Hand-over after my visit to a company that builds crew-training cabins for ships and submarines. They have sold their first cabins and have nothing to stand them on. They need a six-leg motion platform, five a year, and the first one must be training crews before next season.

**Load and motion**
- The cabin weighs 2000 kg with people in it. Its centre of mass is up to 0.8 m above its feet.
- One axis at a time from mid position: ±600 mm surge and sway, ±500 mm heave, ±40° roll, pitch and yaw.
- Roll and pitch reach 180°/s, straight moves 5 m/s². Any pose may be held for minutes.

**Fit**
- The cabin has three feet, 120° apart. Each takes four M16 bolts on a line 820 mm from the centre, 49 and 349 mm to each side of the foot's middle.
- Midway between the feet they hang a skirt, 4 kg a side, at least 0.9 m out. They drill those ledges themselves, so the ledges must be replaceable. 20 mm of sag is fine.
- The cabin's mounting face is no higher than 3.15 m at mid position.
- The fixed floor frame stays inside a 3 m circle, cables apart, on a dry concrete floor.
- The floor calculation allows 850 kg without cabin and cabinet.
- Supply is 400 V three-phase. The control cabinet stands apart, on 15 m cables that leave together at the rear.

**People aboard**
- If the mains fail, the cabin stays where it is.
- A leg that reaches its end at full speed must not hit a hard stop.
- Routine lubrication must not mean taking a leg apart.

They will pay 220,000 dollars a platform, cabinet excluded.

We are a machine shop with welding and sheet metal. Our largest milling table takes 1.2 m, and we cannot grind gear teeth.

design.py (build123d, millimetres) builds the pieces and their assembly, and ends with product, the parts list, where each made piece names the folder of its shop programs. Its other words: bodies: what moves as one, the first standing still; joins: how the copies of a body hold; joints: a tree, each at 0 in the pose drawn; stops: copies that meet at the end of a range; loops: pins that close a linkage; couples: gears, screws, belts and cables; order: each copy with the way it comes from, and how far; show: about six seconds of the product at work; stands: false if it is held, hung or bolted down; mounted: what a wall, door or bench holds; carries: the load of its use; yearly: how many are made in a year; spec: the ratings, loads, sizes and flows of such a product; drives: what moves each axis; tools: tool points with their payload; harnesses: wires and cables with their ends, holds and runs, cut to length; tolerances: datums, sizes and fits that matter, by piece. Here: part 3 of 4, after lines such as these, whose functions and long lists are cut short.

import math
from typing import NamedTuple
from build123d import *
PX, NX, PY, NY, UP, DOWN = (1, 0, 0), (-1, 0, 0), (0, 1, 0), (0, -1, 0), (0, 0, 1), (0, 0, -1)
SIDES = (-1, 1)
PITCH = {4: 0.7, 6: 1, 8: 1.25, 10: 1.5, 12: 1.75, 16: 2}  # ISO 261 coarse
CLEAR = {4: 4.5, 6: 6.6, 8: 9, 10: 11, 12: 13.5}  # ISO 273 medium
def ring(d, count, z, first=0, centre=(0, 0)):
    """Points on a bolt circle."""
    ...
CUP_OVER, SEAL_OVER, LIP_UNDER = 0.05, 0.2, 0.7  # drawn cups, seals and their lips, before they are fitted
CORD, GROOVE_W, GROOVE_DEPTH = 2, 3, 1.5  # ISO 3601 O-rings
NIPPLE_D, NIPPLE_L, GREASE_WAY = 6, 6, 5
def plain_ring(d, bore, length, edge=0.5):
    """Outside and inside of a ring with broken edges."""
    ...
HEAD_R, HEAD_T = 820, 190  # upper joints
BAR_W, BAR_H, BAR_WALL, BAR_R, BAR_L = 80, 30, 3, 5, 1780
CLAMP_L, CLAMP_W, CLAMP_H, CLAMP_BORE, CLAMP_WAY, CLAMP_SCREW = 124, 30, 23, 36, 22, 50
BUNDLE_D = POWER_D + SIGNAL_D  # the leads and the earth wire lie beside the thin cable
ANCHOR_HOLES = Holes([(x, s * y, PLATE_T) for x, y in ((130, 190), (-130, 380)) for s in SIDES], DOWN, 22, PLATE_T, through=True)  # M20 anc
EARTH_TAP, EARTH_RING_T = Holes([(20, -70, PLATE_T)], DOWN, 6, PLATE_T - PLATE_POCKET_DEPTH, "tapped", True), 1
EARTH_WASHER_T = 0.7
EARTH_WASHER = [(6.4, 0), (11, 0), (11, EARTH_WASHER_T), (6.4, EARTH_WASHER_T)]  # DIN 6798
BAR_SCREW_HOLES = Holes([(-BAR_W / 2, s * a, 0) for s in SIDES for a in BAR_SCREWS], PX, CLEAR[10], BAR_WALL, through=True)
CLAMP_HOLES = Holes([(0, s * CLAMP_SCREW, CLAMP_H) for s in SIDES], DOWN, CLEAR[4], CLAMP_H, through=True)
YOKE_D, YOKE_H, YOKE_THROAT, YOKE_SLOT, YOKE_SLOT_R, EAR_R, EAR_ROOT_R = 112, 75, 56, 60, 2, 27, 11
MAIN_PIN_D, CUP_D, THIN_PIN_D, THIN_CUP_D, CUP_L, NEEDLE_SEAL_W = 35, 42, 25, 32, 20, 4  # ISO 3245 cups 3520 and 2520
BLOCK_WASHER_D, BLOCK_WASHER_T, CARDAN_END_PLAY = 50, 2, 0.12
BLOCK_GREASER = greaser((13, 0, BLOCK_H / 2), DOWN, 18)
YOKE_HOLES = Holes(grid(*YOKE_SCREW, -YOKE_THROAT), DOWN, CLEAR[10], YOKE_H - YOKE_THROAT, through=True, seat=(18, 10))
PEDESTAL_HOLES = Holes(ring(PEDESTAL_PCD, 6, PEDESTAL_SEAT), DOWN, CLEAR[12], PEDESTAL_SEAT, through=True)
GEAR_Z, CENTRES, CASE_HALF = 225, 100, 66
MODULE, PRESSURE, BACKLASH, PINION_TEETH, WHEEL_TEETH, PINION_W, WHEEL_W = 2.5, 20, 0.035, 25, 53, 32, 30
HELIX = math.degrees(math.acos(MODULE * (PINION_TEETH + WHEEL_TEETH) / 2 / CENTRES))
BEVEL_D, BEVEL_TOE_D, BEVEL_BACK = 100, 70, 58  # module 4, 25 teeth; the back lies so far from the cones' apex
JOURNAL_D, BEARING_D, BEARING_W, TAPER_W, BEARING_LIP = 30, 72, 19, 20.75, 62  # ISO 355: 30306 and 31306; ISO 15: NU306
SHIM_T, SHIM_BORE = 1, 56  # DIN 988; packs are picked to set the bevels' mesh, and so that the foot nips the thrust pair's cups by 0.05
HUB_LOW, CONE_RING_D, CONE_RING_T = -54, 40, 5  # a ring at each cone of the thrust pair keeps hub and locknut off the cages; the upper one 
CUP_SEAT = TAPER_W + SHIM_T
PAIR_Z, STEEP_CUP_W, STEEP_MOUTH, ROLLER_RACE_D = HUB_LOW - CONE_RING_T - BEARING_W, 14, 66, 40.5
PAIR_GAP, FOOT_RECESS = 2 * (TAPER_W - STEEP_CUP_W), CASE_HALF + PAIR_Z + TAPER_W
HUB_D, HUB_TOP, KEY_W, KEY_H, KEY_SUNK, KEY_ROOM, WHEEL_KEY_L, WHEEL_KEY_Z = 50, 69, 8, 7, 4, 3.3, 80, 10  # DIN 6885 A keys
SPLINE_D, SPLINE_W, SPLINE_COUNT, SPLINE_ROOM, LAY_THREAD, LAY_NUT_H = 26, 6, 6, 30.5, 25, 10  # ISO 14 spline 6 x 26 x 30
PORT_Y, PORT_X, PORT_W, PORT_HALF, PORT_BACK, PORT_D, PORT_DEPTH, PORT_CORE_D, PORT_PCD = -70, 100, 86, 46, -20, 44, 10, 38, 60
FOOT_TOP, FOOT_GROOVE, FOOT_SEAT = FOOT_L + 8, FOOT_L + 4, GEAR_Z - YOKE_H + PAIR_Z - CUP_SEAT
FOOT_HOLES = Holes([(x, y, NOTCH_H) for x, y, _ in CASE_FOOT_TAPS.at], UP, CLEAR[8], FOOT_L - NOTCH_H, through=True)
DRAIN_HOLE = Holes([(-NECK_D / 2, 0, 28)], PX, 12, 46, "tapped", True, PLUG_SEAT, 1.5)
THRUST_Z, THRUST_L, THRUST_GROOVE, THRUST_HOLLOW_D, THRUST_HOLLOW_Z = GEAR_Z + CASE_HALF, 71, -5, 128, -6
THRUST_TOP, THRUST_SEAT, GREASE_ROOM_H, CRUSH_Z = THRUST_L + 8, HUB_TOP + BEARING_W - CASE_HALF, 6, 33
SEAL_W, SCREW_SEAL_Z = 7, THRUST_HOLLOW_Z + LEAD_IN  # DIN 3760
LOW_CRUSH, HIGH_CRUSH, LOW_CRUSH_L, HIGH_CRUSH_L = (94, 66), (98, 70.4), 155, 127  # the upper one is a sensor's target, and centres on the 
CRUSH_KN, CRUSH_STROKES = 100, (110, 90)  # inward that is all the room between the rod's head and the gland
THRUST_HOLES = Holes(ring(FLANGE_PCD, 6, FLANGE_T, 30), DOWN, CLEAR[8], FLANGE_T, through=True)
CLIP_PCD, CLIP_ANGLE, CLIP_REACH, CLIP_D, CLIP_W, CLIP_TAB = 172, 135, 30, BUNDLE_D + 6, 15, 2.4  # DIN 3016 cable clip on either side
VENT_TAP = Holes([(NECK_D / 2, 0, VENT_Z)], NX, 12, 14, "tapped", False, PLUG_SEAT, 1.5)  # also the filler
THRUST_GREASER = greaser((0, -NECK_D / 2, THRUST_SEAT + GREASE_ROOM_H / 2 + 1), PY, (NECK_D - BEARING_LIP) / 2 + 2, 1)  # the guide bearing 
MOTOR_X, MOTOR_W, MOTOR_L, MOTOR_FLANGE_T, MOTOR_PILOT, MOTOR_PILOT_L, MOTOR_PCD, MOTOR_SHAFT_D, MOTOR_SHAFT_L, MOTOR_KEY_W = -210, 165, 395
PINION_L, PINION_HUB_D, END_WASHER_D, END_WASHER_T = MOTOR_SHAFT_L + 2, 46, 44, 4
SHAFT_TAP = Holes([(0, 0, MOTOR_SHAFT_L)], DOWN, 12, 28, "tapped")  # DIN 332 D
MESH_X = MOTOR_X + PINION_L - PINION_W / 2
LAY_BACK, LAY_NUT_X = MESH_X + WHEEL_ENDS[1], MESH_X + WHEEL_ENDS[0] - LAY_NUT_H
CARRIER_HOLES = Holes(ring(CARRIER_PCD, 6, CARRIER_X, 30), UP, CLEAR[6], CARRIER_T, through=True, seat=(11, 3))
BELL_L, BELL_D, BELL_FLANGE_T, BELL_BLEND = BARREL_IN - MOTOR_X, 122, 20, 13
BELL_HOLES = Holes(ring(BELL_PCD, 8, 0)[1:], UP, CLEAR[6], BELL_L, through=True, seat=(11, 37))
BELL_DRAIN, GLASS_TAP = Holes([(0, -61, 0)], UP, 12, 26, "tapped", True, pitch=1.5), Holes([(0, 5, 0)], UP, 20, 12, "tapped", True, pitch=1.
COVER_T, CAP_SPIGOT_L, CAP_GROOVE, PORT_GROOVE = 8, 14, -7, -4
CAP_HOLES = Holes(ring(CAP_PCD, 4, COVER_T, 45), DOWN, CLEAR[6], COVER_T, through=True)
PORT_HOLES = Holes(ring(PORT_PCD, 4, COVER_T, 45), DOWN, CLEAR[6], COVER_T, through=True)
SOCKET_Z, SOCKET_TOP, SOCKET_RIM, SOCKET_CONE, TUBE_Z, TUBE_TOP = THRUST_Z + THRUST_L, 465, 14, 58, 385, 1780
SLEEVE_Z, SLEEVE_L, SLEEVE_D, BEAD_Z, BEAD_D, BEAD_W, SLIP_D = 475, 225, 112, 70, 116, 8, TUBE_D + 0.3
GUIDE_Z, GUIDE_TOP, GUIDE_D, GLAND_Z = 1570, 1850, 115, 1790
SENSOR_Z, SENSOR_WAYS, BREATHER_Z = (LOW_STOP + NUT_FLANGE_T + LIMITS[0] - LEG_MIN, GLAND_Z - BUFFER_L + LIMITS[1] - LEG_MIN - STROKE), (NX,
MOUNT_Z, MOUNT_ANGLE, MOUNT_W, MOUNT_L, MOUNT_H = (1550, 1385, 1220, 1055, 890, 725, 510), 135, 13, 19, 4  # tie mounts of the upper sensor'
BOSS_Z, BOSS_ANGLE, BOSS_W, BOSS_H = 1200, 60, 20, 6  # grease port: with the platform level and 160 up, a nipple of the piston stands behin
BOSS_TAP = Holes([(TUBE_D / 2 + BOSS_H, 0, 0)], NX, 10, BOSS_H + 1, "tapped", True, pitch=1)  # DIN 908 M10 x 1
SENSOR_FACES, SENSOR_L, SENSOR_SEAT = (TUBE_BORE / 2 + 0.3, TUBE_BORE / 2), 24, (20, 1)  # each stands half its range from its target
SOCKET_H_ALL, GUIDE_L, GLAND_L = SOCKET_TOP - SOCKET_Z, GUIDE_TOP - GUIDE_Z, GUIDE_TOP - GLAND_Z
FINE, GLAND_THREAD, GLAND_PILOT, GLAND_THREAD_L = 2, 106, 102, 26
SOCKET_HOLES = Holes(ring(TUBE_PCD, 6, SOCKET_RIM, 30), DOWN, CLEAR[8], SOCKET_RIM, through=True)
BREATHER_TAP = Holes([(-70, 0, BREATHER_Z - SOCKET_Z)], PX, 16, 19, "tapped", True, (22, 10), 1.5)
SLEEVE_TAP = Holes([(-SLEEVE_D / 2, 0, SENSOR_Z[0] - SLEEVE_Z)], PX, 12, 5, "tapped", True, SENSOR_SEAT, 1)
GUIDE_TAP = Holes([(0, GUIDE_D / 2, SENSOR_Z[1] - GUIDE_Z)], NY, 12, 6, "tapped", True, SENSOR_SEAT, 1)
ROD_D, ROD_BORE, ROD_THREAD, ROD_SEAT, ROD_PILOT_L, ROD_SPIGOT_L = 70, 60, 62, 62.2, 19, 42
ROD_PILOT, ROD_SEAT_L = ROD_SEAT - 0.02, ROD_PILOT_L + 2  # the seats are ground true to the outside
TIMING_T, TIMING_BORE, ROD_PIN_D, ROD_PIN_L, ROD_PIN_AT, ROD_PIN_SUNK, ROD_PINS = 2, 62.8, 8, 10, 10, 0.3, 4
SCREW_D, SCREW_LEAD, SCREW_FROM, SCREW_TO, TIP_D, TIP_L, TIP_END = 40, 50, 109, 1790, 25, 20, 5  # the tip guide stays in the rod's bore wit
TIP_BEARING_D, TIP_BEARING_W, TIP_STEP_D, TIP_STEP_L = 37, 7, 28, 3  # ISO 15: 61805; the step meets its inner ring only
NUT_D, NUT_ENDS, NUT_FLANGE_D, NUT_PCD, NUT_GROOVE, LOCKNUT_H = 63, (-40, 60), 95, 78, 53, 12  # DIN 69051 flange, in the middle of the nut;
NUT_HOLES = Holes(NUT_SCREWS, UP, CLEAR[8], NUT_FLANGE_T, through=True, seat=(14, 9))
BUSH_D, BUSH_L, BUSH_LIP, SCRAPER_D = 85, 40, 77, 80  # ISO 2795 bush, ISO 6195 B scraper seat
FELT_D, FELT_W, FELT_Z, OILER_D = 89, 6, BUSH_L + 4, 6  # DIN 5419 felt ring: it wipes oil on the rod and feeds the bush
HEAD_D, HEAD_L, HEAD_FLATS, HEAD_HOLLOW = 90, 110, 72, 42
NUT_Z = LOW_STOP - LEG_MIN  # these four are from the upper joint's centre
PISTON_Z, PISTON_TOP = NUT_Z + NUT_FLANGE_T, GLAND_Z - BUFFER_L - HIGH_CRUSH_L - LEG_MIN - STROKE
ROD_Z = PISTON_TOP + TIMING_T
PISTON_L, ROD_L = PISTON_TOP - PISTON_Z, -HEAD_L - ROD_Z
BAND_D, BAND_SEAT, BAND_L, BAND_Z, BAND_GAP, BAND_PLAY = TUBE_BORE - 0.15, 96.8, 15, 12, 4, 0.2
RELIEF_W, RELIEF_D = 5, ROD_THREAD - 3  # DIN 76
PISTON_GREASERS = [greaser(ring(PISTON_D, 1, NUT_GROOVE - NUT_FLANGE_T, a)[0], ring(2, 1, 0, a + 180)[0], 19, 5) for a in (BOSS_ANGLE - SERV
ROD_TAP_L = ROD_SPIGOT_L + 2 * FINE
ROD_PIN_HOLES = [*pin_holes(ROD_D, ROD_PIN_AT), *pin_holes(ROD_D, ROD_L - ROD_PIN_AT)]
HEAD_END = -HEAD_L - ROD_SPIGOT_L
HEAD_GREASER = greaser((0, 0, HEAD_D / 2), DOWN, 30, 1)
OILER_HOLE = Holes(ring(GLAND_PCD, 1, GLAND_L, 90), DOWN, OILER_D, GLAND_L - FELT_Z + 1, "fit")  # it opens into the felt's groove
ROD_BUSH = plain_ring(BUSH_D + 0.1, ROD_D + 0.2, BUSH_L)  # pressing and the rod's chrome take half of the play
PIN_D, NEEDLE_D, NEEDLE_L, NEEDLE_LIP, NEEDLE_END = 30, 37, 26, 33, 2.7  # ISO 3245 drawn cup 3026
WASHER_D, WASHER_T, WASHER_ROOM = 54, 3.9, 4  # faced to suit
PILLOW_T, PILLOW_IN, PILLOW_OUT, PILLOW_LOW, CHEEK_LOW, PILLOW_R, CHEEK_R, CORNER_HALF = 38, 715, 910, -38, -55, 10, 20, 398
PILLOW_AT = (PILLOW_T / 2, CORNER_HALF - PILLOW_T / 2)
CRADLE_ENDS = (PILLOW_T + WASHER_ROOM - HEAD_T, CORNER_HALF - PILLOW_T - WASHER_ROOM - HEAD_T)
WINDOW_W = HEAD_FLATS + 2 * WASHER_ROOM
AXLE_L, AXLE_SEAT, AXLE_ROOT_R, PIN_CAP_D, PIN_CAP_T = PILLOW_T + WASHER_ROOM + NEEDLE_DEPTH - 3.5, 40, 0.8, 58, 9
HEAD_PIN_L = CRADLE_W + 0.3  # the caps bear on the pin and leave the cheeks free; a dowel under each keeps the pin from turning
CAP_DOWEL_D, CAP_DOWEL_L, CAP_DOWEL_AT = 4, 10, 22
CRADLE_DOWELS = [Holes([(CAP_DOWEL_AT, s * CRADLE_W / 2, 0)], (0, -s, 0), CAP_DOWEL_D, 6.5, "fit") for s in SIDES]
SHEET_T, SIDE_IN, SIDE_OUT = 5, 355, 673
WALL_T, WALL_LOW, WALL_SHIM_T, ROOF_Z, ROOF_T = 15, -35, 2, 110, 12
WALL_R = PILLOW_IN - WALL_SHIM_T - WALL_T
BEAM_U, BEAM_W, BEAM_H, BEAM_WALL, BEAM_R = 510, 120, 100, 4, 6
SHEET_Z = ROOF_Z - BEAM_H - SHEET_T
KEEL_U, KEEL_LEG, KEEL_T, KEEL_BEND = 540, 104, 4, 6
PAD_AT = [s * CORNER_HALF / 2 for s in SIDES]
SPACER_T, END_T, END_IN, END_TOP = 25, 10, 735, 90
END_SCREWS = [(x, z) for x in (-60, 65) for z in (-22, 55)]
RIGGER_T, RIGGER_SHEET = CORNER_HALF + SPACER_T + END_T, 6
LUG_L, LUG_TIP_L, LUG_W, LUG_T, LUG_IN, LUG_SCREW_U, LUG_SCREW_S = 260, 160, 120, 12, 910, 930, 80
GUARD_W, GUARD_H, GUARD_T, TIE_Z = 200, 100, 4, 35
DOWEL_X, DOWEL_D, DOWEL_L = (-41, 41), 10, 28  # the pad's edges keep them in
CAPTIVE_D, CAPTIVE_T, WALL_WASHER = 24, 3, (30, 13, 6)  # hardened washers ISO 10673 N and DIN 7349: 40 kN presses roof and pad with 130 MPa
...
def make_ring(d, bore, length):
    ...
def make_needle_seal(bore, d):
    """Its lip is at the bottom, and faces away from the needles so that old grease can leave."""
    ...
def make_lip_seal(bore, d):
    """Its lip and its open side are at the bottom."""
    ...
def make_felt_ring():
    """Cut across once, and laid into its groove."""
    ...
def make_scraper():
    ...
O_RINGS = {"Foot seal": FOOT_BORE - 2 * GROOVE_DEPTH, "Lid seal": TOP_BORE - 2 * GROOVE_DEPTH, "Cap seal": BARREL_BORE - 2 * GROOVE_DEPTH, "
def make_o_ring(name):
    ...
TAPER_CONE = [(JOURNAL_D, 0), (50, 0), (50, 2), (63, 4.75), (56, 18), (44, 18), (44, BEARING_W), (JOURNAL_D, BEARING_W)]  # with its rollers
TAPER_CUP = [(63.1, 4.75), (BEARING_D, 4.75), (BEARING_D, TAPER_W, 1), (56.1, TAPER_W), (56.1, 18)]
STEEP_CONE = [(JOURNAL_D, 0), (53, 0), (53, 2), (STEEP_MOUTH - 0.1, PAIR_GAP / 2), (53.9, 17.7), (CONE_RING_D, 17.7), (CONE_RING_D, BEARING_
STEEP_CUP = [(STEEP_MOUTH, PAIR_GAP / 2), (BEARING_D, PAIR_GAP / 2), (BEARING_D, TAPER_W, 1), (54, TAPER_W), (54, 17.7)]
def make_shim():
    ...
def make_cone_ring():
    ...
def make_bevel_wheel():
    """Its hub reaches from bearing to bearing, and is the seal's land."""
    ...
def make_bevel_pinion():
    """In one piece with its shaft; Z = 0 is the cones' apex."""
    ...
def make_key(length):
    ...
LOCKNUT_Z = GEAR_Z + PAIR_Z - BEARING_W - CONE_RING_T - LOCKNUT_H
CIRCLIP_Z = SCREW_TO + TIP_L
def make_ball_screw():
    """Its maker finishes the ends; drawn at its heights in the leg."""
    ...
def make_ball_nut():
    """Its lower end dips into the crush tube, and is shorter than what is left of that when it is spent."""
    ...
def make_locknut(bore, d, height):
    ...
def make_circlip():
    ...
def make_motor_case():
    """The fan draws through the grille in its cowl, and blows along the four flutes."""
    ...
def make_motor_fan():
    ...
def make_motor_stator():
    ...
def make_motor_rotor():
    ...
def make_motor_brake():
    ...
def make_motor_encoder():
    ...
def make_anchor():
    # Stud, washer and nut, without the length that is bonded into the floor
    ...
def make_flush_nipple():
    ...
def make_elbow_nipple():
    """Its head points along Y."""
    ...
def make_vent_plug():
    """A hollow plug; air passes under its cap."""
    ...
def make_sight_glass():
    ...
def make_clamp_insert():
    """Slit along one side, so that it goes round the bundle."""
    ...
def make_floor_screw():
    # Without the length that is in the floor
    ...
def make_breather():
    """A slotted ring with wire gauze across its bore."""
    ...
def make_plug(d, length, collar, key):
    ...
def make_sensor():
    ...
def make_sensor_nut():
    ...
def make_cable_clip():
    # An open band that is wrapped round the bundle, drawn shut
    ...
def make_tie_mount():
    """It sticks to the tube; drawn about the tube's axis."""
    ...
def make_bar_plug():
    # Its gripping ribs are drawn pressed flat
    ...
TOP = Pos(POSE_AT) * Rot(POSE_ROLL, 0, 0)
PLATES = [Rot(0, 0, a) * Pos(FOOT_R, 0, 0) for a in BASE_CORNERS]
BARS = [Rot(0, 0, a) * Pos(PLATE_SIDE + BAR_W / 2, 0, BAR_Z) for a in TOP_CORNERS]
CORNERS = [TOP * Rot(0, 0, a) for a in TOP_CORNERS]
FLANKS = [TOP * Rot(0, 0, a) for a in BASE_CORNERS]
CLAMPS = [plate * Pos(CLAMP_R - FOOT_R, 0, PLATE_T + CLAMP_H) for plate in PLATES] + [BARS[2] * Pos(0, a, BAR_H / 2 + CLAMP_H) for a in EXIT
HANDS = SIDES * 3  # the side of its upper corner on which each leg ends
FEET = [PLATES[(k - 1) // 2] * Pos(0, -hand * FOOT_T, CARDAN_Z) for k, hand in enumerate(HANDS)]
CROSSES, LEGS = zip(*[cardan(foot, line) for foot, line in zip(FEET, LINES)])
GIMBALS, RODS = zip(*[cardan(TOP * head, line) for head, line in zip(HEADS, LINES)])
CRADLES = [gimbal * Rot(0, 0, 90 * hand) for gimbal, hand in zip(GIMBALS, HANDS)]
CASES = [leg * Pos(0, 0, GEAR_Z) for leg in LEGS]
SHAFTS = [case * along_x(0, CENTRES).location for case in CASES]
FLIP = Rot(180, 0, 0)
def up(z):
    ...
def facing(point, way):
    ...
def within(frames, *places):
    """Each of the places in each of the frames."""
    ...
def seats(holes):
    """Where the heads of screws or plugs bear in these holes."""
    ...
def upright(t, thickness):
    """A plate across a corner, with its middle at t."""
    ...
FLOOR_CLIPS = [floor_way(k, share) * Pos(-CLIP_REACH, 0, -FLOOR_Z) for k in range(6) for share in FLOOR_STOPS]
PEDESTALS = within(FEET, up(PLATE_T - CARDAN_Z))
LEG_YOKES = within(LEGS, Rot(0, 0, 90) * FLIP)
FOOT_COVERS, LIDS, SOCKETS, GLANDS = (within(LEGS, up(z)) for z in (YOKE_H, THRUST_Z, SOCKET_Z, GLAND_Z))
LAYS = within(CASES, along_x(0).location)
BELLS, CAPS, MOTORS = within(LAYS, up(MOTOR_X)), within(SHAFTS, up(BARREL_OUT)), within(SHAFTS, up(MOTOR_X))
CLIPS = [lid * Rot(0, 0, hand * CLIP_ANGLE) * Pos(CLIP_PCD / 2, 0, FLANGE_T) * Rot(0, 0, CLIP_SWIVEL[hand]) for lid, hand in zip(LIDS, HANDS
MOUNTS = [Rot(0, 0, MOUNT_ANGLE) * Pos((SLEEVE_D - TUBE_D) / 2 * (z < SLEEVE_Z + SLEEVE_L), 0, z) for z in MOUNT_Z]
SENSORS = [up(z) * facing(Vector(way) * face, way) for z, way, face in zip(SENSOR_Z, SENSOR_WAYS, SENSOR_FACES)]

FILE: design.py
BOSSES = within(LEGS, Rot(0, 0, BOSS_ANGLE) * up(BOSS_Z))
PORTS = within(CASES, along_x(PORT_X, PORT_Y).location)
TAPERS, LAY_TAPERS = within(CASES, up(PAIR_Z), up(PAIR_Z) * FLIP), within(LAYS, up(-BEVEL_BACK) * FLIP, up(LAY_BACK))
BASE_EARS, LEG_EARS = within(FEET, *[facing((0, s * YOKE_SLOT / 2, 0), (0, s, 0)) for s in SIDES]), within(LEGS, *[facing((s * YOKE_SLOT / 2, 0, 0), (s, 0, 0)) for s in SIDES])
HEAD_FACES = within(RODS, *[facing((s * HEAD_FLATS / 2, 0, 0), (-s, 0, 0)) for s in SIDES])
PIN_CAPS = within(CRADLES, *[Plane((0, s * HEAD_PIN_L / 2, 0), PX, (0, s, 0)).location for s in SIDES])
CRADLE_FACES = within(CRADLES, *[facing((x, 0, 0), (-s, 0, 0)) for x, s in zip(CRADLE_ENDS, SIDES)])
PILLOWS = [CORNERS[k // 2] * upright(hand * t, PILLOW_T) for k, hand in enumerate(HANDS) for t in PILLOW_AT]
WALLS, ROOFS = within(CORNERS, along_x(WALL_R).location), within(CORNERS, Pos(HEAD_R, 0, ROOF_Z))
PADS = within(ROOFS, *[Pos(0, t, ROOF_T) for t in PAD_AT])
WALL_SEATS = within(WALLS, *[facing((x, y, 0), DOWN) for x, y, _ in WALL_HOLES.at])
GUARDS = within(CORNERS, along_x(PILLOW_OUT, 0, TIE_Z).location)
# All screws and the gland are set with thread locker
SCREWS = {"Bar screw": (10, 25), "Pedestal screw": (12, 45), "Clamp screw": (4, 55), "Base yoke screw": (10, 30), "Leg yoke screw": (10, 30), "Foot screw": (8, 60), "Lid screw": (8, 25), "Socket screw": (8, 30),
          "Carrier screw": (6, 20), "Bell screw": (6, 60), "Pinion screw": (12, 30), "Motor screw": (10, 30), "Cap screw": (6, 20), "Port screw": (6, 20), "Nut screw": (8, 25), "Wall screw": (12, 45),
          "Outrigger screw": (10, 55), "Guard screw": (8, 16), "Clip screw": (6, 12), "Earth screw": (6, 12), "Lug screw": (8, 20)}
WASHER_SCREWS = {"Roof screw": 35, "Pad screw": 60}


def copies(piece, places):
    return [place * piece for place in places]


def screws(name, places):
    return copies(make_cap_screw(*SCREWS[name]), places)


if __name__ == "__main__":
    assembly = Compound(children=[
        *copies(make_corner_plate(), PLATES),  # Corner plate
        *copies(make_anchor(), within(PLATES, *seats(ANCHOR_HOLES))),  # Anchor
        *copies(make_round(EARTH_WASHER), within(PLATES, seats(EARTH_TAP)[0] * up(EARTH_RING_T))),  # Earth lock washer
        *screws("Earth screw", within(PLATES, seats(EARTH_TAP)[0] * up(EARTH_RING_T + EARTH_WASHER_T))),  # Earth screw
        *copies(make_tie_bar(), BARS[:2]),  # Tie bar
        *copies(make_rear_tie_bar(), BARS[2:]),  # Rear tie bar
        *screws("Bar screw", within(BARS, *[facing((x + BAR_WALL, y, z), PX) for x, y, z in BAR_SCREW_HOLES.at])),  # Bar screw
        *copies(make_bar_plug(), within(BARS, *[Pos(0, s * BAR_L / 2, 0) * Rot(-90 * s, 0, 0) for s in SIDES])),  # Bar plug
        *copies(make_cable_clamp(), within(CLAMPS, FLIP, Pos())),  # Cable clamp
        *copies(make_clamp_insert(), within(CLAMPS, *[along_x(0, s * CLAMP_WAY).location for s in SIDES])),  # Clamp insert
        *screws("Clamp screw", within(CLAMPS, *seats(CLAMP_HOLES))),  # Clamp screw
        *copies(make_cable_clip(), FLOOR_CLIPS),  # Floor clip
        *copies(make_floor_screw(), within(FLOOR_CLIPS, up(CLIP_TAB))),  # Floor screw
        *copies(make_pedestal(), PEDESTALS),  # Pedestal
        *screws("Pedestal screw", within(PEDESTALS, *seats(PEDESTAL_HOLES))),  # Pedestal screw
        *copies(make_base_yoke(), FEET),  # Base yoke
        *screws("Base yoke screw", within(FEET, *seats(YOKE_HOLES))),  # Base yoke screw
        *copies(make_large_cardan_washer(), within(BASE_EARS, up(-BLOCK_WASHER_T))),  # Large cardan washer
        *copies(make_needle_seal(MAIN_PIN_D, CUP_D), BASE_EARS),  # Large cup seal
        *copies(make_needle_cup(MAIN_PIN_D, CUP_D, CUP_L), within(BASE_EARS, up(NEEDLE_SEAL_W))),  # Large needle cup
        *copies(make_cross_block(), CROSSES),  # Cross block
        *copies(make_elbow_nipple(), within(CROSSES, Pos(BLOCK_GREASER[0].at[0]))),  # Cardan nipple
        *copies(make_main_pin(), within(CROSSES, Rot(-90, 0, 0))),  # Main pin
        *copies(make_cross_pin(), within(CROSSES, along_x(0).location)),  # Cross pin
        *copies(make_small_cardan_washer(), within(LEG_EARS, up(-BLOCK_WASHER_T))),  # Small cardan washer
        *copies(make_needle_seal(THIN_PIN_D, THIN_CUP_D), LEG_EARS),  # Small cup seal
        *copies(make_needle_cup(THIN_PIN_D, THIN_CUP_D, CUP_L), within(LEG_EARS, up(NEEDLE_SEAL_W))),  # Small needle cup
        *copies(make_leg_yoke(), LEG_YOKES),  # Leg yoke
        *screws("Leg yoke screw", within(LEG_YOKES, *seats(YOKE_HOLES))),  # Leg yoke screw
        *copies(make_foot(), FOOT_COVERS),  # Foot
        *copies(make_o_ring("Foot seal"), within(FOOT_COVERS, up(FOOT_GROOVE))),  # Foot seal
        *copies(make_shim(), within(FOOT_COVERS, up(FOOT_SEAT))),  # Foot shim
        *screws("Foot screw", within(FOOT_COVERS, *seats(FOOT_HOLES))),  # Foot screw
        *copies(make_plug(12, 12, 17, 6), within(LEGS, up(YOKE_H) * seats(DRAIN_HOLE)[0], along_x(MOTOR_X, 0, GEAR_Z).location * seats(BELL_DRAIN)[0])),  # Oil plug
        *copies(make_gear_housing(), CASES),  # Gear housing
        *copies(make_thrust_housing(), LIDS),  # Thrust housing
        *copies(make_o_ring("Lid seal"), within(LIDS, up(THRUST_GROOVE))),  # Lid seal
        *screws("Lid screw", within(LIDS, *seats(THRUST_HOLES))),  # Lid screw
        *copies(make_cable_clip(), CLIPS),  # Cable clip
        *screws("Clip screw", within(CLIPS, up(CLIP_TAB))),  # Clip screw
        *copies(make_vent_plug(), within(LIDS, *seats(VENT_TAP))),  # Vent plug
        *copies(make_flush_nipple(), within(LIDS, *seats(THRUST_GREASER[0]))),  # Lid nipple
        *copies(make_round(*plain_ring(ROLLER_RACE_D, JOURNAL_D, BEARING_W)), within(CASES, up(HUB_TOP))),  # Guide bearing inner ring
        *copies(make_round(*plain_ring(BEARING_D, ROLLER_RACE_D + 0.04, BEARING_W)), within(CASES, up(HUB_TOP))),  # Guide bearing outer ring
        *copies(make_lip_seal(HUB_D, BEARING_D), within(LIDS, up(SCREW_SEAL_Z))),  # Spindle seal
        *copies(make_round(STEEP_CONE), TAPERS),  # Thrust bearing cone
        *copies(make_round(STEEP_CUP), TAPERS),  # Thrust bearing cup
        *copies(make_ring(BEARING_D - 0.2, STEEP_MOUTH + 0.5, PAIR_GAP), within(CASES, up(PAIR_Z - PAIR_GAP / 2))),  # Cup spacer
        *copies(make_cone_ring(), within(CASES, up(HUB_LOW - CONE_RING_T))),  # Wheel shim
        *copies(make_ball_screw(), LEGS),  # Ball screw
        *copies(make_bevel_wheel(), CASES),  # Bevel wheel
        *copies(make_key(WHEEL_KEY_L), within(CASES, key_plane(JOURNAL_D, WHEEL_KEY_Z).location)),  # Wheel key
        *copies(make_cone_ring(), within(LEGS, up(LOCKNUT_Z + LOCKNUT_H))),  # Locknut spacer
        *copies(make_locknut(JOURNAL_D, 45, LOCKNUT_H), within(LEGS, up(LOCKNUT_Z))),  # Locknut
        *copies(make_tip_bush(), within(LEGS, up(SCREW_TO))),  # Tip bush
        *copies(make_round(*plain_ring(TIP_BEARING_D, TIP_D, TIP_BEARING_W, 0.3)), within(LEGS, up(SCREW_TO), up(CIRCLIP_Z - TIP_BEARING_W))),  # Tip bearing
        *copies(make_circlip(), within(LEGS, up(CIRCLIP_Z))),  # Circlip
        *copies(make_bevel_pinion(), LAYS),  # Bevel pinion
        *copies(make_round(TAPER_CONE), LAY_TAPERS),  # Pinion bearing cone
        *copies(make_round(TAPER_CUP), LAY_TAPERS),  # Pinion bearing cup
        *copies(make_shim(), within(LAYS, up(-BEVEL_BACK - CUP_SEAT))),  # Carrier shim
        *copies(make_bearing_carrier(), LAYS),  # Bearing carrier
        *screws("Carrier screw", within(LAYS, *seats(CARRIER_HOLES))),  # Carrier screw
        *copies(make_wheel(), within(LAYS, up(MESH_X))),  # Gear wheel
        *copies(make_locknut(LAY_THREAD, 38, LAY_NUT_H), within(LAYS, up(LAY_NUT_X))),  # Wheel locknut
        *copies(make_pinion_shaft(), within(SHAFTS, up(MESH_X))),  # Pinion shaft
        *copies(make_ring(END_WASHER_D, CLEAR[12], END_WASHER_T), within(MOTORS, up(PINION_L))),  # Pinion washer
        *screws("Pinion screw", within(MOTORS, up(PINION_L + END_WASHER_T))),  # Pinion screw
        *copies(make_barrel_cap(), CAPS),  # Barrel cap
        *copies(make_o_ring("Cap seal"), within(CAPS, up(CAP_GROOVE))),  # Cap seal
        *screws("Cap screw", within(CAPS, *seats(CAP_HOLES))),  # Cap screw
        *copies(make_port_cover(), PORTS),  # Port cover
        *copies(make_o_ring("Port seal"), within(PORTS, up(PORT_GROOVE))),  # Port seal
        *screws("Port screw", within(PORTS, *seats(PORT_HOLES))),  # Port screw
        *copies(make_motor_bell(), BELLS),  # Motor bell
        *copies(make_o_ring("Bell seal"), within(BELLS, up(BELL_L - GROOVE_DEPTH + CORD / 2))),  # Bell seal
        *screws("Bell screw", within(BELLS, *seats(BELL_HOLES))),  # Bell screw
        *copies(make_sight_glass(), within(BELLS, *seats(GLASS_TAP))),  # Sight glass
        *copies(make_o_ring("Motor seal"), within(MOTORS, up(MOTOR_PILOT_L + GROOVE_DEPTH - CORD / 2))),  # Motor seal
        *copies(make_motor_case(), MOTORS),  # Motor case
        *copies(make_motor_stator(), MOTORS),  # Motor stator
        *copies(make_motor_rotor(), MOTORS),  # Motor rotor
        *copies(make_motor_brake(), MOTORS),  # Motor brake
        *copies(make_motor_encoder(), MOTORS),  # Motor encoder
        *copies(make_motor_fan(), MOTORS),  # Motor fan
        *screws("Motor screw", within(MOTORS, *[facing(p, DOWN) for p in ring(MOTOR_PCD, 4, -MOTOR_FLANGE_T, 45)])),  # Motor screw
        *copies(make_tube_socket(), SOCKETS),  # Tube socket

        *screws("Socket screw", within(SOCKETS, *seats(SOCKET_HOLES))),  # Socket screw
        *copies(make_breather(), within(SOCKETS, *seats(BREATHER_TAP))),  # Breather
        *copies(make_tube(), within(LEGS, up(TUBE_Z))),  # Tube
        *copies(make_grease_boss(), BOSSES),  # Grease boss
        *copies(make_plug(10, 8, 14, 5), within(BOSSES, *seats(BOSS_TAP))),  # Grease plug
        *copies(make_sensor_sleeve(), within(LEGS, up(SLEEVE_Z))),  # Sensor sleeve
        *copies(make_guide_head(), within(LEGS, up(GUIDE_Z))),  # Guide head
        *copies(make_sensor(), within(LEGS, *SENSORS)),  # Stroke sensor
        *copies(make_sensor_nut(), within(LEGS, up(SLEEVE_Z) * seats(SLEEVE_TAP)[0], up(GUIDE_Z) * seats(GUIDE_TAP)[0])),  # Sensor nut
        *copies(make_tie_mount(), within(LEGS, *MOUNTS)),  # Tie mount
        *copies(make_gland(), GLANDS),  # Gland
        *copies(make_round(*ROD_BUSH), GLANDS),  # Rod bush
        *copies(make_felt_ring(), within(GLANDS, up(FELT_Z))),  # Felt ring
        *copies(make_oiler(), within(GLANDS, *seats(OILER_HOLE))),  # Oiler
        *copies(make_scraper(), within(GLANDS, up(GLAND_L - SEAL_W))),  # Scraper
        *copies(make_ring(*LOW_CRUSH, LOW_CRUSH_L), within(LIDS, up(CRUSH_Z))),  # Lower crush tube
        *copies(make_lower_buffer(), within(LIDS, up(CRUSH_Z + LOW_CRUSH_L))),  # Lower buffer
        *copies(make_ball_nut(), within(RODS, up(NUT_Z))),  # Ball nut
        *screws("Nut screw", within(RODS, *[up(NUT_Z) * seat for seat in seats(NUT_HOLES)])),  # Nut screw
        *copies(make_piston(), within(RODS, up(PISTON_Z))),  # Piston
        *copies(make_flush_nipple(), within(RODS, *[up(PISTON_Z) * seats(tap)[0] for tap, _ in PISTON_GREASERS])),  # Piston nipple
        *copies(make_guide_band(), within(RODS, up(PISTON_Z + BAND_Z))),  # Guide band
        *copies(make_ring(*HIGH_CRUSH, HIGH_CRUSH_L), within(RODS, up(PISTON_TOP))),  # Upper crush tube
        *copies(make_upper_buffer(), within(RODS, up(PISTON_TOP + HIGH_CRUSH_L))),  # Upper buffer
        *copies(make_timing_shim(), within(RODS, up(PISTON_TOP))),  # Timing shim
        *copies(make_rod(), within(RODS, up(ROD_Z))),  # Rod
        *copies(make_rod_pin(), within(RODS, *[up(ROD_Z) * seats(hole)[0] * up(-ROD_PIN_SUNK) for hole in ROD_PIN_HOLES])),  # Rod pin
        *copies(make_rod_head(), RODS),  # Rod head
        *copies(make_elbow_nipple(), within(RODS, up(HEAD_D / 2 - HEAD_GREASER[0].seat[1]) * Rot(0, 0, -90))),  # Head nipple
        *copies(make_needle_seal(PIN_D, NEEDLE_D), HEAD_FACES),  # Head seal
        *copies(make_round(*plain_ring(NEEDLE_D + CUP_OVER, PIN_D, NEEDLE_L)), within(HEAD_FACES, up(NEEDLE_SEAL_W))),  # Head bearing
        *copies(make_thrust_washer(), within(CRADLES, *[facing((0, s * WINDOW_W / 2, 0), (0, -s, 0)) for s in SIDES])),  # Head washer
        *copies(make_cradle(), CRADLES),  # Cradle
        *copies(make_head_pin(), within(CRADLES, Rot(90, 0, 0))),  # Head pin
        *copies(make_cap_dowel(), within(CRADLES, *[seats(hole)[0] * up(0.5 - hole.depth) for hole in CRADLE_DOWELS])),  # Cap dowel
        *copies(make_pin_cap(), PIN_CAPS),  # Pin cap
        *copies(make_sunk_screw(), within(PIN_CAPS, up(PIN_CAP_T))),  # Pin screw
        *copies(make_needle_seal(PIN_D, NEEDLE_D), CRADLE_FACES),  # Cradle seal
        *copies(make_needle_cup(PIN_D, NEEDLE_D, NEEDLE_L, NEEDLE_END), within(CRADLE_FACES, up(NEEDLE_SEAL_W))),  # Cradle bearing
        *copies(make_thrust_washer(), within(CRADLE_FACES, up(-WASHER_ROOM))),  # Cradle washer
        *copies(make_stub_axle(), within(CRADLE_FACES, up(-WASHER_ROOM - PILLOW_T))),  # Stub axle
        *copies(make_pillow_block(), PILLOWS),  # Pillow block
        *copies(make_flush_nipple(), within(PILLOWS, *seats(PILLOW_GREASER[0]))),  # Pillow nipple
        *copies(make_dowel(), within(ROOFS, *[Pos(x, y, ROOF_T) for _, y, _ in ROOF_DOWELS.at for x in DOWEL_X])),  # Pillow dowel
        *copies(make_side_plate(), within(FLANKS, up(SHEET_Z))),  # Side plate
        *copies(make_keel(), within(FLANKS, Pos(KEEL_U, 0, SHEET_Z - (KEEL_LEG + KEEL_T) / math.sqrt(2)) * Rot(0, -45, 0))),  # Keel
        *copies(make_beam(), within(FLANKS, Pos(BEAM_U, 0, ROOF_Z - BEAM_H / 2))),  # Beam
        *copies(make_gusset(), within(CORNERS, up(SHEET_Z - SHEET_T))),  # Gusset
        *copies(make_corner_wall(), WALLS),  # Corner wall
        *copies(make_wall_shim(), within(WALLS, *[Pos(s * t, 0, WALL_T) for s in SIDES for t in PILLOW_AT])),  # Wall shim
        *copies(make_ring(*WALL_WASHER), WALL_SEATS),  # Wall washer
        *screws("Wall screw", within(WALL_SEATS, up(WALL_WASHER[2]))),  # Wall screw
        *copies(make_corner_roof(), ROOFS),  # Corner roof
        *copies(make_washer_screw(WASHER_SCREWS["Roof screw"]), within(ROOFS, *seats(ROOF_HOLES))),  # Roof screw
        *copies(make_payload_pad(), PADS),  # Payload pad
        *copies(make_washer_screw(WASHER_SCREWS["Pad screw"]), within(PADS, *seats(PAD_HOLES))),  # Pad screw
        *copies(make_guard_plate(), GUARDS),  # Guard plate
        *screws("Guard screw", within(GUARDS, *[Pos(s * PILLOW_AT[0], 0, GUARD_T) for s in SIDES])),  # Guard screw
        *copies(make_spacer_plate(), within(CORNERS, *[upright(s * (CORNER_HALF + SPACER_T / 2), SPACER_T) for s in SIDES])),  # Spacer plate
        *copies(make_outrigger_end(), within(CORNERS, *[upright(s * (RIGGER_T - END_T / 2), END_T) for s in SIDES])),  # Outrigger end
        *screws("Outrigger screw", within(CORNERS, *[facing((HEAD_R + x, s * RIGGER_T, z), (0, s, 0)) for s in SIDES for x, z in END_SCREWS])),  # Outrigger screw
        *copies(make_outrigger(), within(FLANKS, up(SHEET_Z))),  # Outrigger
        *copies(make_lug(), within(FLANKS, up(SHEET_Z + RIGGER_SHEET))),  # Lug
        *screws("Lug screw", within(FLANKS, *[Pos(u, s, SHEET_Z + RIGGER_SHEET + LUG_T) for u, s in LUG_SCREWS])),  # Lug screw
    ])


# ======== The product
ALU, STRONG_ALU, SHEET_ALU, STEEL, TOUGH, CASE_STEEL = "aluminium 6061-T6", "aluminium 7075-T6", "aluminium 5052-H32", "structural steel S355", "alloy steel 42CrMo4", "case-hardening steel 16MnCr5"
BRONZE, ACETAL, RUBBER = "phosphor bronze", "acetal (POM)", "rubber NBR"
WHITE, BLUE, BLACK = "#f2f0e8 paint", "#1553cf paint", "#161616 paint"
MADE = {
    "Corner plate": (ALU, WHITE), "Tie bar": (ALU, WHITE), "Rear tie bar": (ALU, WHITE), "Cable clamp": (ALU, "aluminium"), "Pedestal": (ALU, "aluminium"),
    "Base yoke": (TOUGH, "blackened steel"), "Leg yoke": (TOUGH, "blackened steel"), "Cross block": (CASE_STEEL, "blackened steel"), "Main pin": (CASE_STEEL, "steel"), "Cross pin": (CASE_STEEL, "steel"),
    "Foot": (ALU, BLUE), "Gear housing": ("aluminium A356", BLUE), "Thrust housing": (ALU, BLUE),
    "Barrel cap": (ALU, BLUE), "Port cover": (ALU, BLUE), "Motor bell": (ALU, BLUE), "Bearing carrier": (STRONG_ALU, "aluminium"),
    "Tube socket": (STEEL, BLUE), "Tube": (STEEL, BLUE), "Sensor sleeve": (ALU, BLUE), "Guide head": (STEEL, BLUE), "Grease boss": (STEEL, BLUE), "Gland": (ALU, "aluminium"),
    "Lower buffer": (RUBBER, "black rubber"), "Upper buffer": (RUBBER, "black rubber"), "Piston": (STRONG_ALU, "aluminium"), "Guide band": (ACETAL, "white plastic"), "Tip bush": ("phenolic laminate", "brown plastic"),
    "Timing shim": (STEEL, "steel"), "Rod": (STEEL, "chrome"), "Rod head": (STRONG_ALU, "aluminium"),
    "Cradle": (STRONG_ALU, "#3a332b anodised aluminium"), "Head pin": (CASE_STEEL, "steel"), "Pin cap": (ALU, "aluminium"), "Head washer": (BRONZE, "bronze"), "Cradle washer": (BRONZE, "bronze"),
    "Stub axle": (CASE_STEEL, "steel"), "Pillow block": (ALU, WHITE), "Guard plate": (SHEET_ALU, BLACK), "Spacer plate": (ALU, BLACK),
    "Side plate": (SHEET_ALU, WHITE), "Keel": (SHEET_ALU, WHITE), "Beam": (ALU, WHITE), "Gusset": (SHEET_ALU, WHITE), "Corner wall": (SHEET_ALU, WHITE), "Wall shim": (SHEET_ALU, "aluminium"),
    "Corner roof": (ALU, WHITE), "Payload pad": (ALU, WHITE), "Outrigger": (SHEET_ALU, WHITE), "Outrigger end": (SHEET_ALU, WHITE), "Lug": (SHEET_ALU, "aluminium"),
    "Large cardan washer": (BRONZE, "bronze"), "Small cardan washer": (BRONZE, "bronze"),
}


def thread(male, d, pitch, low, high):
    return {"male": male, "d": d, "pitch": pitch, "from": [0, 0, low], "to": [0, 0, high]}


def bought(name, grams, material="steel", finish="steel", **more):
    return {"bought": name, "grams": grams, "material": material, "finish": finish, **more}


# A leg gives 14.5 kN without end, 39.9 kN at peak and 2.83 m/s; its brake holds 33 kN. It needs 4 kN at rest, 11 kN held at the end of sway, 14.2 kN at
# 40 degrees of roll with the payload's centre 1 m above the pads, 30 kN at 6 m/s2, and 2.81 m/s for 200 degrees a second of roll or pitch.
# At 1200 degrees/s2 the rotor itself takes 68 N m of the peak.
PAYLOAD_KG = 2000
MOTOR_TORQUE, MOTOR_PEAK, MOTOR_RPM, MOTOR_AMPS, BRAKE_TORQUE = 62, 170, 7200, 40, 125
EFFICIENCY = 0.88  # helical pair 0.98, bevel pair 0.97, ball screw 0.93
MOTOR = (f"brushless servo motor {MOTOR_W}, 400 V {MOTOR_AMPS} A, {MOTOR_TORQUE} N m at stall, {MOTOR_PEAK} N m peak, {MOTOR_RPM} rpm with field weakening, "
         f"with oil-tight flange, 24 V 29 W fan, 24 V {BRAKE_TORQUE} N m two-disc spring brake, SIL 3 encoder (multi-turn absolute, with a separate sine-cosine track) and thermistor")
BALL_SCREW = f"ball screw {SCREW_D} x {SCREW_LEAD} C5 with preloaded middle-flange nut"
HELICALS = f"helical gear set, module {MODULE}, {PINION_TEETH} and {WHEEL_TEETH} teeth, centres {CENTRES}, case hardened and ground to ISO 1328 grade 5"
BEVELS = "spiral bevel gearbox set 1:1, module 4, 25 teeth, case hardened and ground"
pieces = {name: {"folder": "thrust_washer" if name in ("Head washer", "Cradle washer") else name.lower().replace(" ", "_"), "material": material, "finish": finish} for name, (material, finish) in MADE.items()}
pieces["Guide band"]["flexible"] = True
pieces["Guide head"]["threads"] = [thread(False, GLAND_THREAD, FINE, GUIDE_L, GUIDE_L - GLAND_THREAD_L - 2 * FINE)]
pieces["Gland"]["threads"] = [thread(True, GLAND_THREAD, FINE, GLAND_L, GLAND_L - GLAND_THREAD_L)]
pieces["Piston"]["threads"] = [thread(True, ROD_THREAD, FINE, PISTON_L + ROD_PILOT_L + RELIEF_W, PISTON_L + ROD_SPIGOT_L)]
pieces["Rod head"]["threads"] = [thread(True, ROD_THREAD, FINE, -HEAD_L - ROD_PILOT_L - RELIEF_W, HEAD_END)]
pieces["Rod"]["threads"] = [thread(False, ROD_THREAD, FINE, ROD_SEAT_L, ROD_TAP_L), thread(False, ROD_THREAD, FINE, ROD_L - ROD_SEAT_L, ROD_L - ROD_TAP_L)]
pieces |= {name: {"bought": f"ISO4762 M{d}x{length}"} for name, (d, length) in SCREWS.items()}
pieces |= {name: {"bought": f"ORING {bore:g}x{CORD}"} for name, bore in O_RINGS.items()}
pieces |= {
    "Pin screw": {"bought": "ISO10642 M10x25"},
    "Rod pin": bought(f"dowel pin with extraction thread {ROD_PIN_D}m6x{ROD_PIN_L}", 3),
    "Cap dowel": {"bought": f"ISO2338 {CAP_DOWEL_D}x{CAP_DOWEL_L}"},
    **{name: bought(f"socket head screw with captive hardened washer ISO 10644 M12x{length}", grams, finish="zinc steel", threads=[thread(True, 12, PITCH[12], 0, CAPTIVE_T - length)])
       for (name, length), grams in zip(WASHER_SCREWS.items(), (56, 78))},
    "Wall washer": bought("hardened heavy washer DIN 7349 13, 300 HV", 27, finish="zinc steel"),
    "Pillow dowel": bought(f"dowel pin with extraction thread ISO 8735 {DOWEL_D}m6x{DOWEL_L}", 15),
    "Pinion washer": bought("washer DIN 440 R13.5", 43, finish="zinc steel"),
    **{name: bought("flush grease nipple DIN 3405 M6", 2, finish="zinc steel", threads=[thread(True, NIPPLE_D, 1, 0, -NIPPLE_L)]) for name in ("Lid nipple", "Piston nipple", "Pillow nipple")},
    **{name: bought("elbow grease nipple DIN 71412 C M6", 9, finish="zinc steel", threads=[thread(True, NIPPLE_D, 1, 0, -NIPPLE_L)]) for name in ("Cardan nipple", "Head nipple")},
    **{name: bought(f"aluminium honeycomb crush tube {d}x{bore}x{length}, {CRUSH_KN} kN over {stroke} mm", grams, "aluminium", "aluminium")
       for name, (d, bore), length, stroke, grams in (("Lower crush tube", LOW_CRUSH, LOW_CRUSH_L, CRUSH_STROKES[0], 190), ("Upper crush tube", HIGH_CRUSH, HIGH_CRUSH_L, CRUSH_STROKES[1], 160))},
    "Clamp insert": bought(f"slit rubber insert for a cable clamp {CLAMP_BORE}x{BUNDLE_D}", 18, RUBBER, "black rubber"),
    **{name: bought(f"shim ring DIN 988 {SHIM_BORE}x{BEARING_D}x{SHIM_T}", 12) for name in ("Foot shim", "Carrier shim")},
    **{name: bought(f"hardened and ground spacer ring {JOURNAL_D}x{CONE_RING_D}x{CONE_RING_T}", 21) for name in ("Wheel shim", "Locknut spacer")},
    "Anchor": bought("bonded floor anchor M20 with nut and washer", 230, finish="zinc steel"),
    **{name: bought(f"rubber-lined cable clip DIN 3016 {BUNDLE_D}x{CLIP_W}", 18, finish="black rubber") for name in ("Cable clip", "Floor clip")},
    "Floor screw": bought("concrete anchor 6x40 with hexagon head", 5, finish="zinc steel"),
    "Earth lock washer": bought("serrated lock washer DIN 6798 A6.4", 0.4, "spring steel", "zinc steel"),
    "Tie mount": bought("self-adhesive cable tie mount 13 x 19", 1, "PA6", "blue plastic"),
    "Bar plug": bought("tube end plug 80 x 30", 14, "LDPE", "white plastic"),
    # Static ratings: 75 and 57 kN in the cardan and 54 kN in the gimbal, against 20 kN a bearing at the drive's peak and 50 kN on a crush tube
    "Large needle cup": bought("closed full-complement needle roller bearing cup MF-3520", 75, finish="blackened steel"),
    "Small needle cup": bought("closed full-complement needle roller bearing cup MF-2520", 50, finish="blackened steel"),
    "Head bearing": bought("needle roller bearing HK3026", 61),
    "Cradle bearing": bought("closed needle roller bearing cup BK3026", 67),
    **{name: bought(f"needle bearing seal G{bore}x{d}x{NEEDLE_SEAL_W}", 3, RUBBER, "black rubber")
       for name, bore, d in (("Large cup seal", MAIN_PIN_D, CUP_D), ("Small cup seal", THIN_PIN_D, THIN_CUP_D), ("Head seal", PIN_D, NEEDLE_D), ("Cradle seal", PIN_D, NEEDLE_D))},
    **{f"Pinion bearing {part}": bought("tapered roller bearing 30306", grams) for part, grams in (("cone", 250), ("cup", 140))},
    **{f"Thrust bearing {part}": bought("steep-angle tapered roller bearing 31306, of a matched pair", grams) for part, grams in (("cone", 250), ("cup", 140))},
    "Cup spacer": bought(f"ground spacer ring {BEARING_D}x{PAIR_GAP}, supplied with the matched 31306 pair", 60),
    **{f"Guide bearing {part} ring": bought("cylindrical roller bearing NU306 C4", grams) for part, grams in (("inner", 85), ("outer", 275))},
    "Gear wheel": bought(HELICALS, 1800),
    "Pinion shaft": bought(HELICALS, 765),
    "Bevel wheel": bought(BEVELS, 1800),
    "Bevel pinion": bought(BEVELS, 1770, threads=[thread(True, LAY_THREAD, 1.5, LAY_NUT_X + LAY_NUT_H + 3, LAY_NUT_X - 3)]),
    "Wheel locknut": bought("precision locknut M25x1.5 with locking pegs", 50, threads=[thread(False, LAY_THREAD, 1.5, 0, LAY_NUT_H)]),
    "Spindle seal": bought(f"shaft seal DIN 3760 {HUB_D}x{BEARING_D}x{SEAL_W}", 24, "rubber FKM", "black rubber"),
    "Tip bearing": bought("sealed ball bearing 61805-2RS", 22),
    "Rod bush": bought(f"oil-impregnated sintered bronze bush ISO 2795 {ROD_D}x{BUSH_D}x{BUSH_L}", 480, "sintered bronze", "bronze"),
    "Felt ring": bought(f"oil-soaked felt ring DIN 5419 {ROD_D}", 8, "felt", "grey felt"),
    "Oiler": bought(f"press-in ball oiler DIN 3410 F {OILER_D}", 1, "brass", "brass"),
    "Scraper": bought("metal-cased rod scraper seal 70x80x7/10 with a bronze-filled PTFE lip, for 15 m/s", 20, "PTFE", "black plastic"),
    "Ball screw": bought(BALL_SCREW, 14050, threads=[thread(True, JOURNAL_D, 1.5, LOCKNUT_Z + LOCKNUT_H + 2, SCREW_FROM)]),
    "Ball nut": bought(BALL_SCREW, 1700),
    "Locknut": bought("precision locknut M30x1.5 with locking pegs", 80, threads=[thread(False, JOURNAL_D, 1.5, 0, LOCKNUT_H)]),
    "Circlip": bought("circlip DIN 471 25x1.2", 2, "spring steel", "blackened steel", flexible=True),
    "Wheel key": bought(f"parallel key DIN 6885 A 8x7x{WHEEL_KEY_L}", 34),
    "Motor case": bought(MOTOR, 8300, "aluminium", BLACK),
    "Motor stator": bought(MOTOR, 13200, finish="copper"),
    "Motor rotor": bought(MOTOR, 11000, threads=[thread(False, SHAFT_TAP.d, PITCH[SHAFT_TAP.d], MOTOR_SHAFT_L, MOTOR_SHAFT_L - SHAFT_TAP.depth)]),
    "Motor brake": bought(MOTOR, 5600),
    "Motor encoder": bought(MOTOR, 300, "aluminium", "aluminium"),
    "Motor fan": bought(MOTOR, 500, "PA6", "black plastic"),
    "Vent plug": bought("gearbox vent plug M12x1.5 with splash baffle", 15, "brass", "nickel", threads=[thread(True, 12, 1.5, 0, -9)]),
    "Sight glass": bought("oil sight glass M20x1.5 with captive seal", 18, "aluminium", "aluminium", threads=[thread(True, 20, 1.5, 0, -9)]),
    "Oil plug": bought("plug DIN 908 M12x1.5 with captive seal", 14, finish="zinc steel", threads=[thread(True, 12, 1.5, 0, -12)]),
    "Breather": bought("flat wire-gauze breather M16x1.5", 12, "brass", "brass", threads=[thread(True, 16, 1.5, 0, -8)]),
    "Grease plug": bought("plug DIN 908 M10x1", 7, finish="zinc steel", threads=[thread(True, 10, 1, 0, -8)]),
    "Stroke sensor": bought("inductive sensor M12x1, 24 V PNP normally closed, flush, 2 mm on all metals (factor 1), short, with M8 socket", 18, "brass", "nickel", threads=[thread(True, 12, 1, 0, SENSOR_L - 10)]),
    "Sensor nut": bought("sensor lock nut M12x1", 4, "brass", "nickel", threads=[thread(False, 12, 1, 0, 4)]),
}

# What each leg has on each of its bodies, and how many
LEG_BODIES = {
    "base": {"Pedestal": 1, "Pedestal screw": 6, "Base yoke": 1, "Base yoke screw": 4, "Large cardan washer": 2, "Large cup seal": 2, "Large needle cup": 2},
    "cross": {"Cross block": 1, "Main pin": 1, "Cross pin": 1, "Cardan nipple": 1},
    "cylinder": {"Leg yoke": 1, "Leg yoke screw": 4, "Small cardan washer": 2, "Small cup seal": 2, "Small needle cup": 2, "Foot": 1, "Foot seal": 1, "Foot shim": 1, "Foot screw": len(FOOT_HOLES.at), "Oil plug": 2, "Gear housing": 1,
                 "Thrust housing": 1, "Lid seal": 1, "Guide bearing outer ring": 1, "Lid screw": 6, "Lid nipple": 1, "Vent plug": 1, "Spindle seal": 1, "Thrust bearing cup": 2, "Cup spacer": 1,
                 "Bearing carrier": 1, "Carrier shim": 1, "Carrier screw": 6, "Pinion bearing cup": 2, "Barrel cap": 1, "Cap seal": 1, "Cap screw": 4, "Port cover": 1, "Port seal": 1, "Port screw": 4,
                 "Motor bell": 1, "Bell seal": 1, "Bell screw": len(BELL_HOLES.at), "Sight glass": 1, "Motor seal": 1, "Motor case": 1, "Motor stator": 1, "Motor brake": 1, "Motor encoder": 1, "Motor fan": 1, "Motor screw": 4,
                 "Tube socket": 1, "Socket screw": 6, "Breather": 1, "Tube": 1, "Grease boss": 1, "Grease plug": 1, "Sensor sleeve": 1, "Guide head": 1, "Stroke sensor": 2, "Sensor nut": 2,
                 "Gland": 1, "Rod bush": 1, "Felt ring": 1, "Oiler": 1, "Scraper": 1, "Lower crush tube": 1, "Lower buffer": 1, "Cable clip": 1, "Clip screw": 1, "Tie mount": len(MOUNT_Z)},
    "spindle": {"Ball screw": 1, "Bevel wheel": 1, "Wheel key": 1, "Wheel shim": 1, "Guide bearing inner ring": 1, "Thrust bearing cone": 2, "Locknut spacer": 1, "Locknut": 1, "Circlip": 1},
    "tip guide": {"Tip bush": 1, "Tip bearing": 2},
    "lay shaft": {"Bevel pinion": 1, "Pinion bearing cone": 2, "Gear wheel": 1, "Wheel locknut": 1},
    "rotor": {"Pinion shaft": 1, "Pinion washer": 1, "Pinion screw": 1, "Motor rotor": 1},
    "rod": {"Ball nut": 1, "Nut screw": 8, "Piston": 1, "Piston nipple": 2, "Guide band": 1, "Upper crush tube": 1, "Upper buffer": 1, "Timing shim": 1, "Rod": 1, "Rod pin": 2 * ROD_PINS, "Rod head": 1, "Head nipple": 1, "Head seal": 2, "Head bearing": 2},
    "cradle": {"Cradle": 1, "Head pin": 1, "Head washer": 2, "Cap dowel": 2, "Pin cap": 2, "Pin screw": 2, "Cradle seal": 2, "Cradle bearing": 2},
    "platform": {"Pillow block": 2, "Pillow nipple": 2, "Pillow dowel": 4, "Stub axle": 2, "Cradle washer": 2, "Roof screw": 4, "Payload pad": 1, "Pad screw": 4,
                 "Wall shim": 2, "Wall washer": 6, "Wall screw": 6, "Guard screw": 1, "Spacer plate": 1, "Outrigger end": 1, "Outrigger screw": 4, "Lug screw": 1},
}
PER_LEG = {name: count for body in LEG_BODIES.values() for name, count in body.items()}


def named(name, k, count=0):
    """The copies of a piece that belong to leg k, or the k-th set of so many."""
    count = count or PER_LEG[name]
    return [f"{name}-{k * count + i + 1}" for i in range(count)]


def spot(frame, x=0, y=0, z=0):
    return list((frame * Pos(x, y, z)).position)


def toward(frame, way):
    return list((frame * Pos(way)).position - frame.position)


def put(names, frame=None, way=UP, travel=60):
    step = {"put": [names] if isinstance(names, str) else names}
    return step if frame is None else {**step, "from": toward(frame, way), "travel": travel}


def lead_in(name, frame, *moves):
    """A piece that reaches its place in several moves, given from the place outward."""
    return {"put": [name], "path": [toward(frame, step) for step in moves]}


def unit(name, steps, frame, way, travel):
    """A sub-assembly that is built aside and then fitted."""
    return [{"group": name, "steps": steps}, put(f"@{name}", frame, way, travel)]


def actuator_steps(k):
    """One leg, on the bench."""
    n, leg, rod = k + 1, LEGS[k], RODS[k]

    def fit(name, way=None, travel=60, frame=leg):
        return put(named(name, k), way and frame, way, travel)

    def one(i, way, travel, *names, frame=leg):
        return put([named(name, k)[i] for name in names], frame, way, travel)

    def pins(first):
        return [one(i, -Vector(ROD_PIN_HOLES[i].way), 20, "Rod pin", frame=rod) for i in range(first, first + ROD_PINS)]

    pinion_lead = math.pi * MODULE * PINION_TEETH / math.sin(math.radians(HELIX))
    return [
        put([f"Ball screw-{n}", f"Ball nut-{n}"]),
        *unit(f"piston {n}", [fit("Piston"), {**fit("Guide band"), "in_place": "opened"}, *[one(i, -Vector(tap.way), 20, "Piston nipple", frame=rod) for i, (tap, _) in enumerate(PISTON_GREASERS)]], leg, UP, 1500),
        fit("Nut screw", DOWN), *unit(f"tip {n}", [fit("Tip bush"), one(0, DOWN, 20, "Tip bearing"), one(1, UP, 20, "Tip bearing")], leg, UP, 60), fit("Circlip", UP, 20),
        fit("Timing shim", UP, 1400), fit("Rod", UP, 1400), *pins(0), fit("Upper crush tube", UP, 1450), fit("Upper buffer", UP, 1400),
        *unit(f"lid {n}", [fit("Thrust housing"), fit("Lid seal", DOWN, 30), fit("Lower crush tube", UP), fit("Lower buffer", UP)], leg, DOWN, 400),
        one(0, DOWN, 220, "Guide bearing inner ring", "Guide bearing outer ring"), fit("Spindle seal", DOWN, 200), fit("Wheel key", PX, 100), fit("Bevel wheel", DOWN, 200), fit("Wheel shim", DOWN),
        fit("Gear housing", DOWN, 220), fit("Lid screw", UP), one(0, DOWN, 60, "Thrust bearing cone", "Thrust bearing cup"), fit("Cup spacer", DOWN),
        one(1, DOWN, 60, "Thrust bearing cone", "Thrust bearing cup"), fit("Locknut spacer", DOWN), fit("Locknut", DOWN),
        *unit(f"foot {n}", [fit("Foot"), fit("Foot seal", UP, 30), fit("Foot shim", UP, 40)], leg, DOWN, 60), fit("Foot screw", DOWN, 120), fit("Leg yoke", DOWN), fit("Leg yoke screw", DOWN, 130),
        *unit(f"carrier {n}", [fit("Bevel pinion"), one(0, NX, 150, "Pinion bearing cone", "Pinion bearing cup"), fit("Carrier shim", NX, 130), fit("Bearing carrier", NX, 150),
                               one(1, NX, 90, "Pinion bearing cone", "Pinion bearing cup")], leg, NX, 110),
        fit("Carrier screw", NX), fit("Gear wheel", NX), fit("Wheel locknut", NX, 30), fit("Bell seal", NX, 80), fit("Motor bell", NX, 90), fit("Bell screw", NX, 120), fit("Motor seal", NX, 20),
        {"group": f"motor {n}", "steps": [put([f"Motor {part}-{n}" for part in ("case", "stator", "rotor", "brake", "encoder", "fan")]), fit("Pinion shaft", PX, 70), fit("Pinion washer", PX), fit("Pinion screw", PX)]},
        {**put(f"@motor {n}", leg, NX, 85), "lead": pinion_lead, "at": spot(SHAFTS[k])},
        *[lead_in(screw, MOTORS[k], (0, 0, -40), out) for screw, out in zip(named("Motor screw", k), ring(120, 4, 0, 45))],
        *unit(f"cap {n}", [fit("Barrel cap"), fit("Cap seal", NX, 20)], leg, PX, 40), fit("Cap screw", PX),
        *unit(f"port {n}", [fit("Port cover"), fit("Port seal", NX, 20)], leg, PX, 40), fit("Port screw", PX),
        fit("Oil plug", NX, 30), fit("Sight glass", NX, 30), fit("Vent plug", PX, 30), fit("Lid nipple", NY, 30),
        *unit(f"tube {n}", [fit("Tube"), fit("Tube socket", DOWN, 100), fit("Sensor sleeve", UP, 1350), fit("Guide head", UP, 220), fit("Grease boss", PX, 30, BOSSES[k])], leg, UP, 2700),
        *[lead_in(screw, leg, (0, 0, 76), out) for screw, out in zip(named("Socket screw", k), ring(300, 6, 0, 30))],
        *unit(f"gland {n}", [fit("Gland"), {**fit("Felt ring"), "in_place": "opened"}, fit("Rod bush", DOWN), fit("Scraper", UP, 20), fit("Oiler", UP, 20)], leg, UP, 1300),
        *unit(f"head {n}", [fit("Rod head"), *[one(i, way, 40, name, frame=rod) for name in ("Head bearing", "Head seal") for i, way in enumerate((NX, PX))], fit("Head nipple", UP, 20)], leg, UP, 80),
        *pins(ROD_PINS),
        *[one(i, way, 60, name) for name in ("Stroke sensor", "Sensor nut") for i, way in enumerate(SENSOR_WAYS)],
        fit("Breather", NX, 30), fit("Grease plug", PX, 20, BOSSES[k]), fit("Tie mount", PX, 20, leg * MOUNTS[0]),
    ]

def leg_steps(k):
    """From the pedestal up to the gimbal; the leg stands in a prop until the frame is on."""
    n, foot, cross, leg, cradle = k + 1, FEET[k], CROSSES[k], LEGS[k], CRADLES[k]
    steps = [put(named(name, k), foot, UP, 130) for name in ("Pedestal", "Pedestal screw", "Base yoke", "Base yoke screw", "Cross block")]
    steps += [put(f"Cardan nipple-{n}", cross, UP, 20), put(named("Large cardan washer", k), foot, UP), put(f"Main pin-{n}", cross, PY, 120)]
    steps += [put(copy, foot, (0, s, 0), 40) for name in ("Large cup seal", "Large needle cup") for copy, s in zip(named(name, k), SIDES)]
    steps += [put(washer, cross, (s, 0, 0), 40) for washer, s in zip(named("Small cardan washer", k), SIDES)]  # grease holds them on the block
    steps += unit(f"leg {n}", actuator_steps(k), leg, UP, 100) + [put(f"Cross pin-{n}", cross, PX, 120)]
    steps += [put(copy, leg, (s, 0, 0), 40) for name in ("Small cup seal", "Small needle cup") for copy, s in zip(named(name, k), SIDES)]
    gimbal = [put(f"Cradle-{n}")]
    for i, s in zip((2 * k + 1, 2 * k + 2), SIDES):
        gimbal += [put(f"Cradle {part}-{i}", cradle, (s, 0, 0), 40) for part in ("bearing", "seal")]
        block = [put(f"Pillow block-{i}"), put(f"Stub axle-{i}", cradle, (-s, 0, 0)), put(f"Pillow nipple-{i}", TOP, DOWN, 20), put(f"Cradle washer-{i}", cradle, (-s, 0, 0))]
        gimbal += unit(f"pillow {i}", block, cradle, (s, 0, 0), 40)
    steps += unit(f"gimbal {n}", gimbal, cradle, UP, 130) + [put(named("Head washer", k), cradle, UP, 80), put(f"Head pin-{n}", GIMBALS[k], PX, 160)]
    return steps + [put(name, cradle, (0, s, 0), 40) for kind in ("Cap dowel", "Pin cap", "Pin screw") for name, s in zip(named(kind, k), SIDES)]


def base_steps():
    steps = [put(named("Corner plate", 0, 3))]
    for k, (bar, name) in enumerate(zip(BARS, BAR_NAMES)):
        steps += [put(name, bar, PX), put(named("Bar screw", k, 4), bar, PX, 120), *[put(plug, bar, (0, s, 0), 30) for plug, s in zip(named("Bar plug", k, 2), SIDES)]]
    return steps + [put(named("Anchor", 0, 12), Pos()), put(named("Cable clamp", 0, 12)[::2], Pos())]


def frame_steps():
    """The roofs and pads join the pillow blocks into three corners; then a crane lowers the welded frame between these."""
    weld = [put(named("Side plate", 0, 3)), put(named("Beam", 0, 3), TOP, UP), put(named("Keel", 0, 3), TOP, DOWN), put(named("Gusset", 0, 3), TOP, DOWN)]
    weld += [put(f"Corner wall-{k + 1}", corner, PX) for k, corner in enumerate(CORNERS)]
    steps = [put(named("Corner roof", 0, 3), TOP, UP)]
    steps += [put(named(name, 0, 6 * PER_LEG[name]), TOP, UP, 80) for name in ("Pillow dowel", "Roof screw", "Payload pad", "Pad screw")]
    steps += [put(named("Wall shim", k, 4), corner, NX) for k, corner in enumerate(CORNERS)] + unit("frame", weld, TOP, UP, 300)
    for k, corner in enumerate(CORNERS):
        steps += [lead_in(copy, corner, (-80, 0, 0), (0, 0, 200 if z > SHEET_Z else -200)) for name in ("Wall washer", "Wall screw") for copy, (_, z, _) in zip(named(name, k, len(WALL_HOLES.at)), WALL_HOLES.at)]
        steps += [put(f"Guard plate-{k + 1}", corner, PX), put(named("Guard screw", k, 2), corner, PX)]
    steps += [put(f"Spacer plate-{k + 1}", CORNERS[k // 2], (0, hand, 0), 20) for k, hand in enumerate(HANDS)]
    for k, flank in enumerate(FLANKS):
        ends = (2 * k + 1, (2 * k + 2) % 6)
        steps += unit(f"outrigger {k + 1}", [put(f"Outrigger-{k + 1}"), put([f"Outrigger end-{e + 1}" for e in ends], flank, NX)], flank, PX, 100)
        steps += [put(named("Outrigger screw", e), CORNERS[e // 2], (0, HANDS[e], 0), 70) for e in ends]
    return steps + [put(named("Lug", 0, 3), TOP, UP), put(named("Lug screw", 0, 6), TOP, UP)]
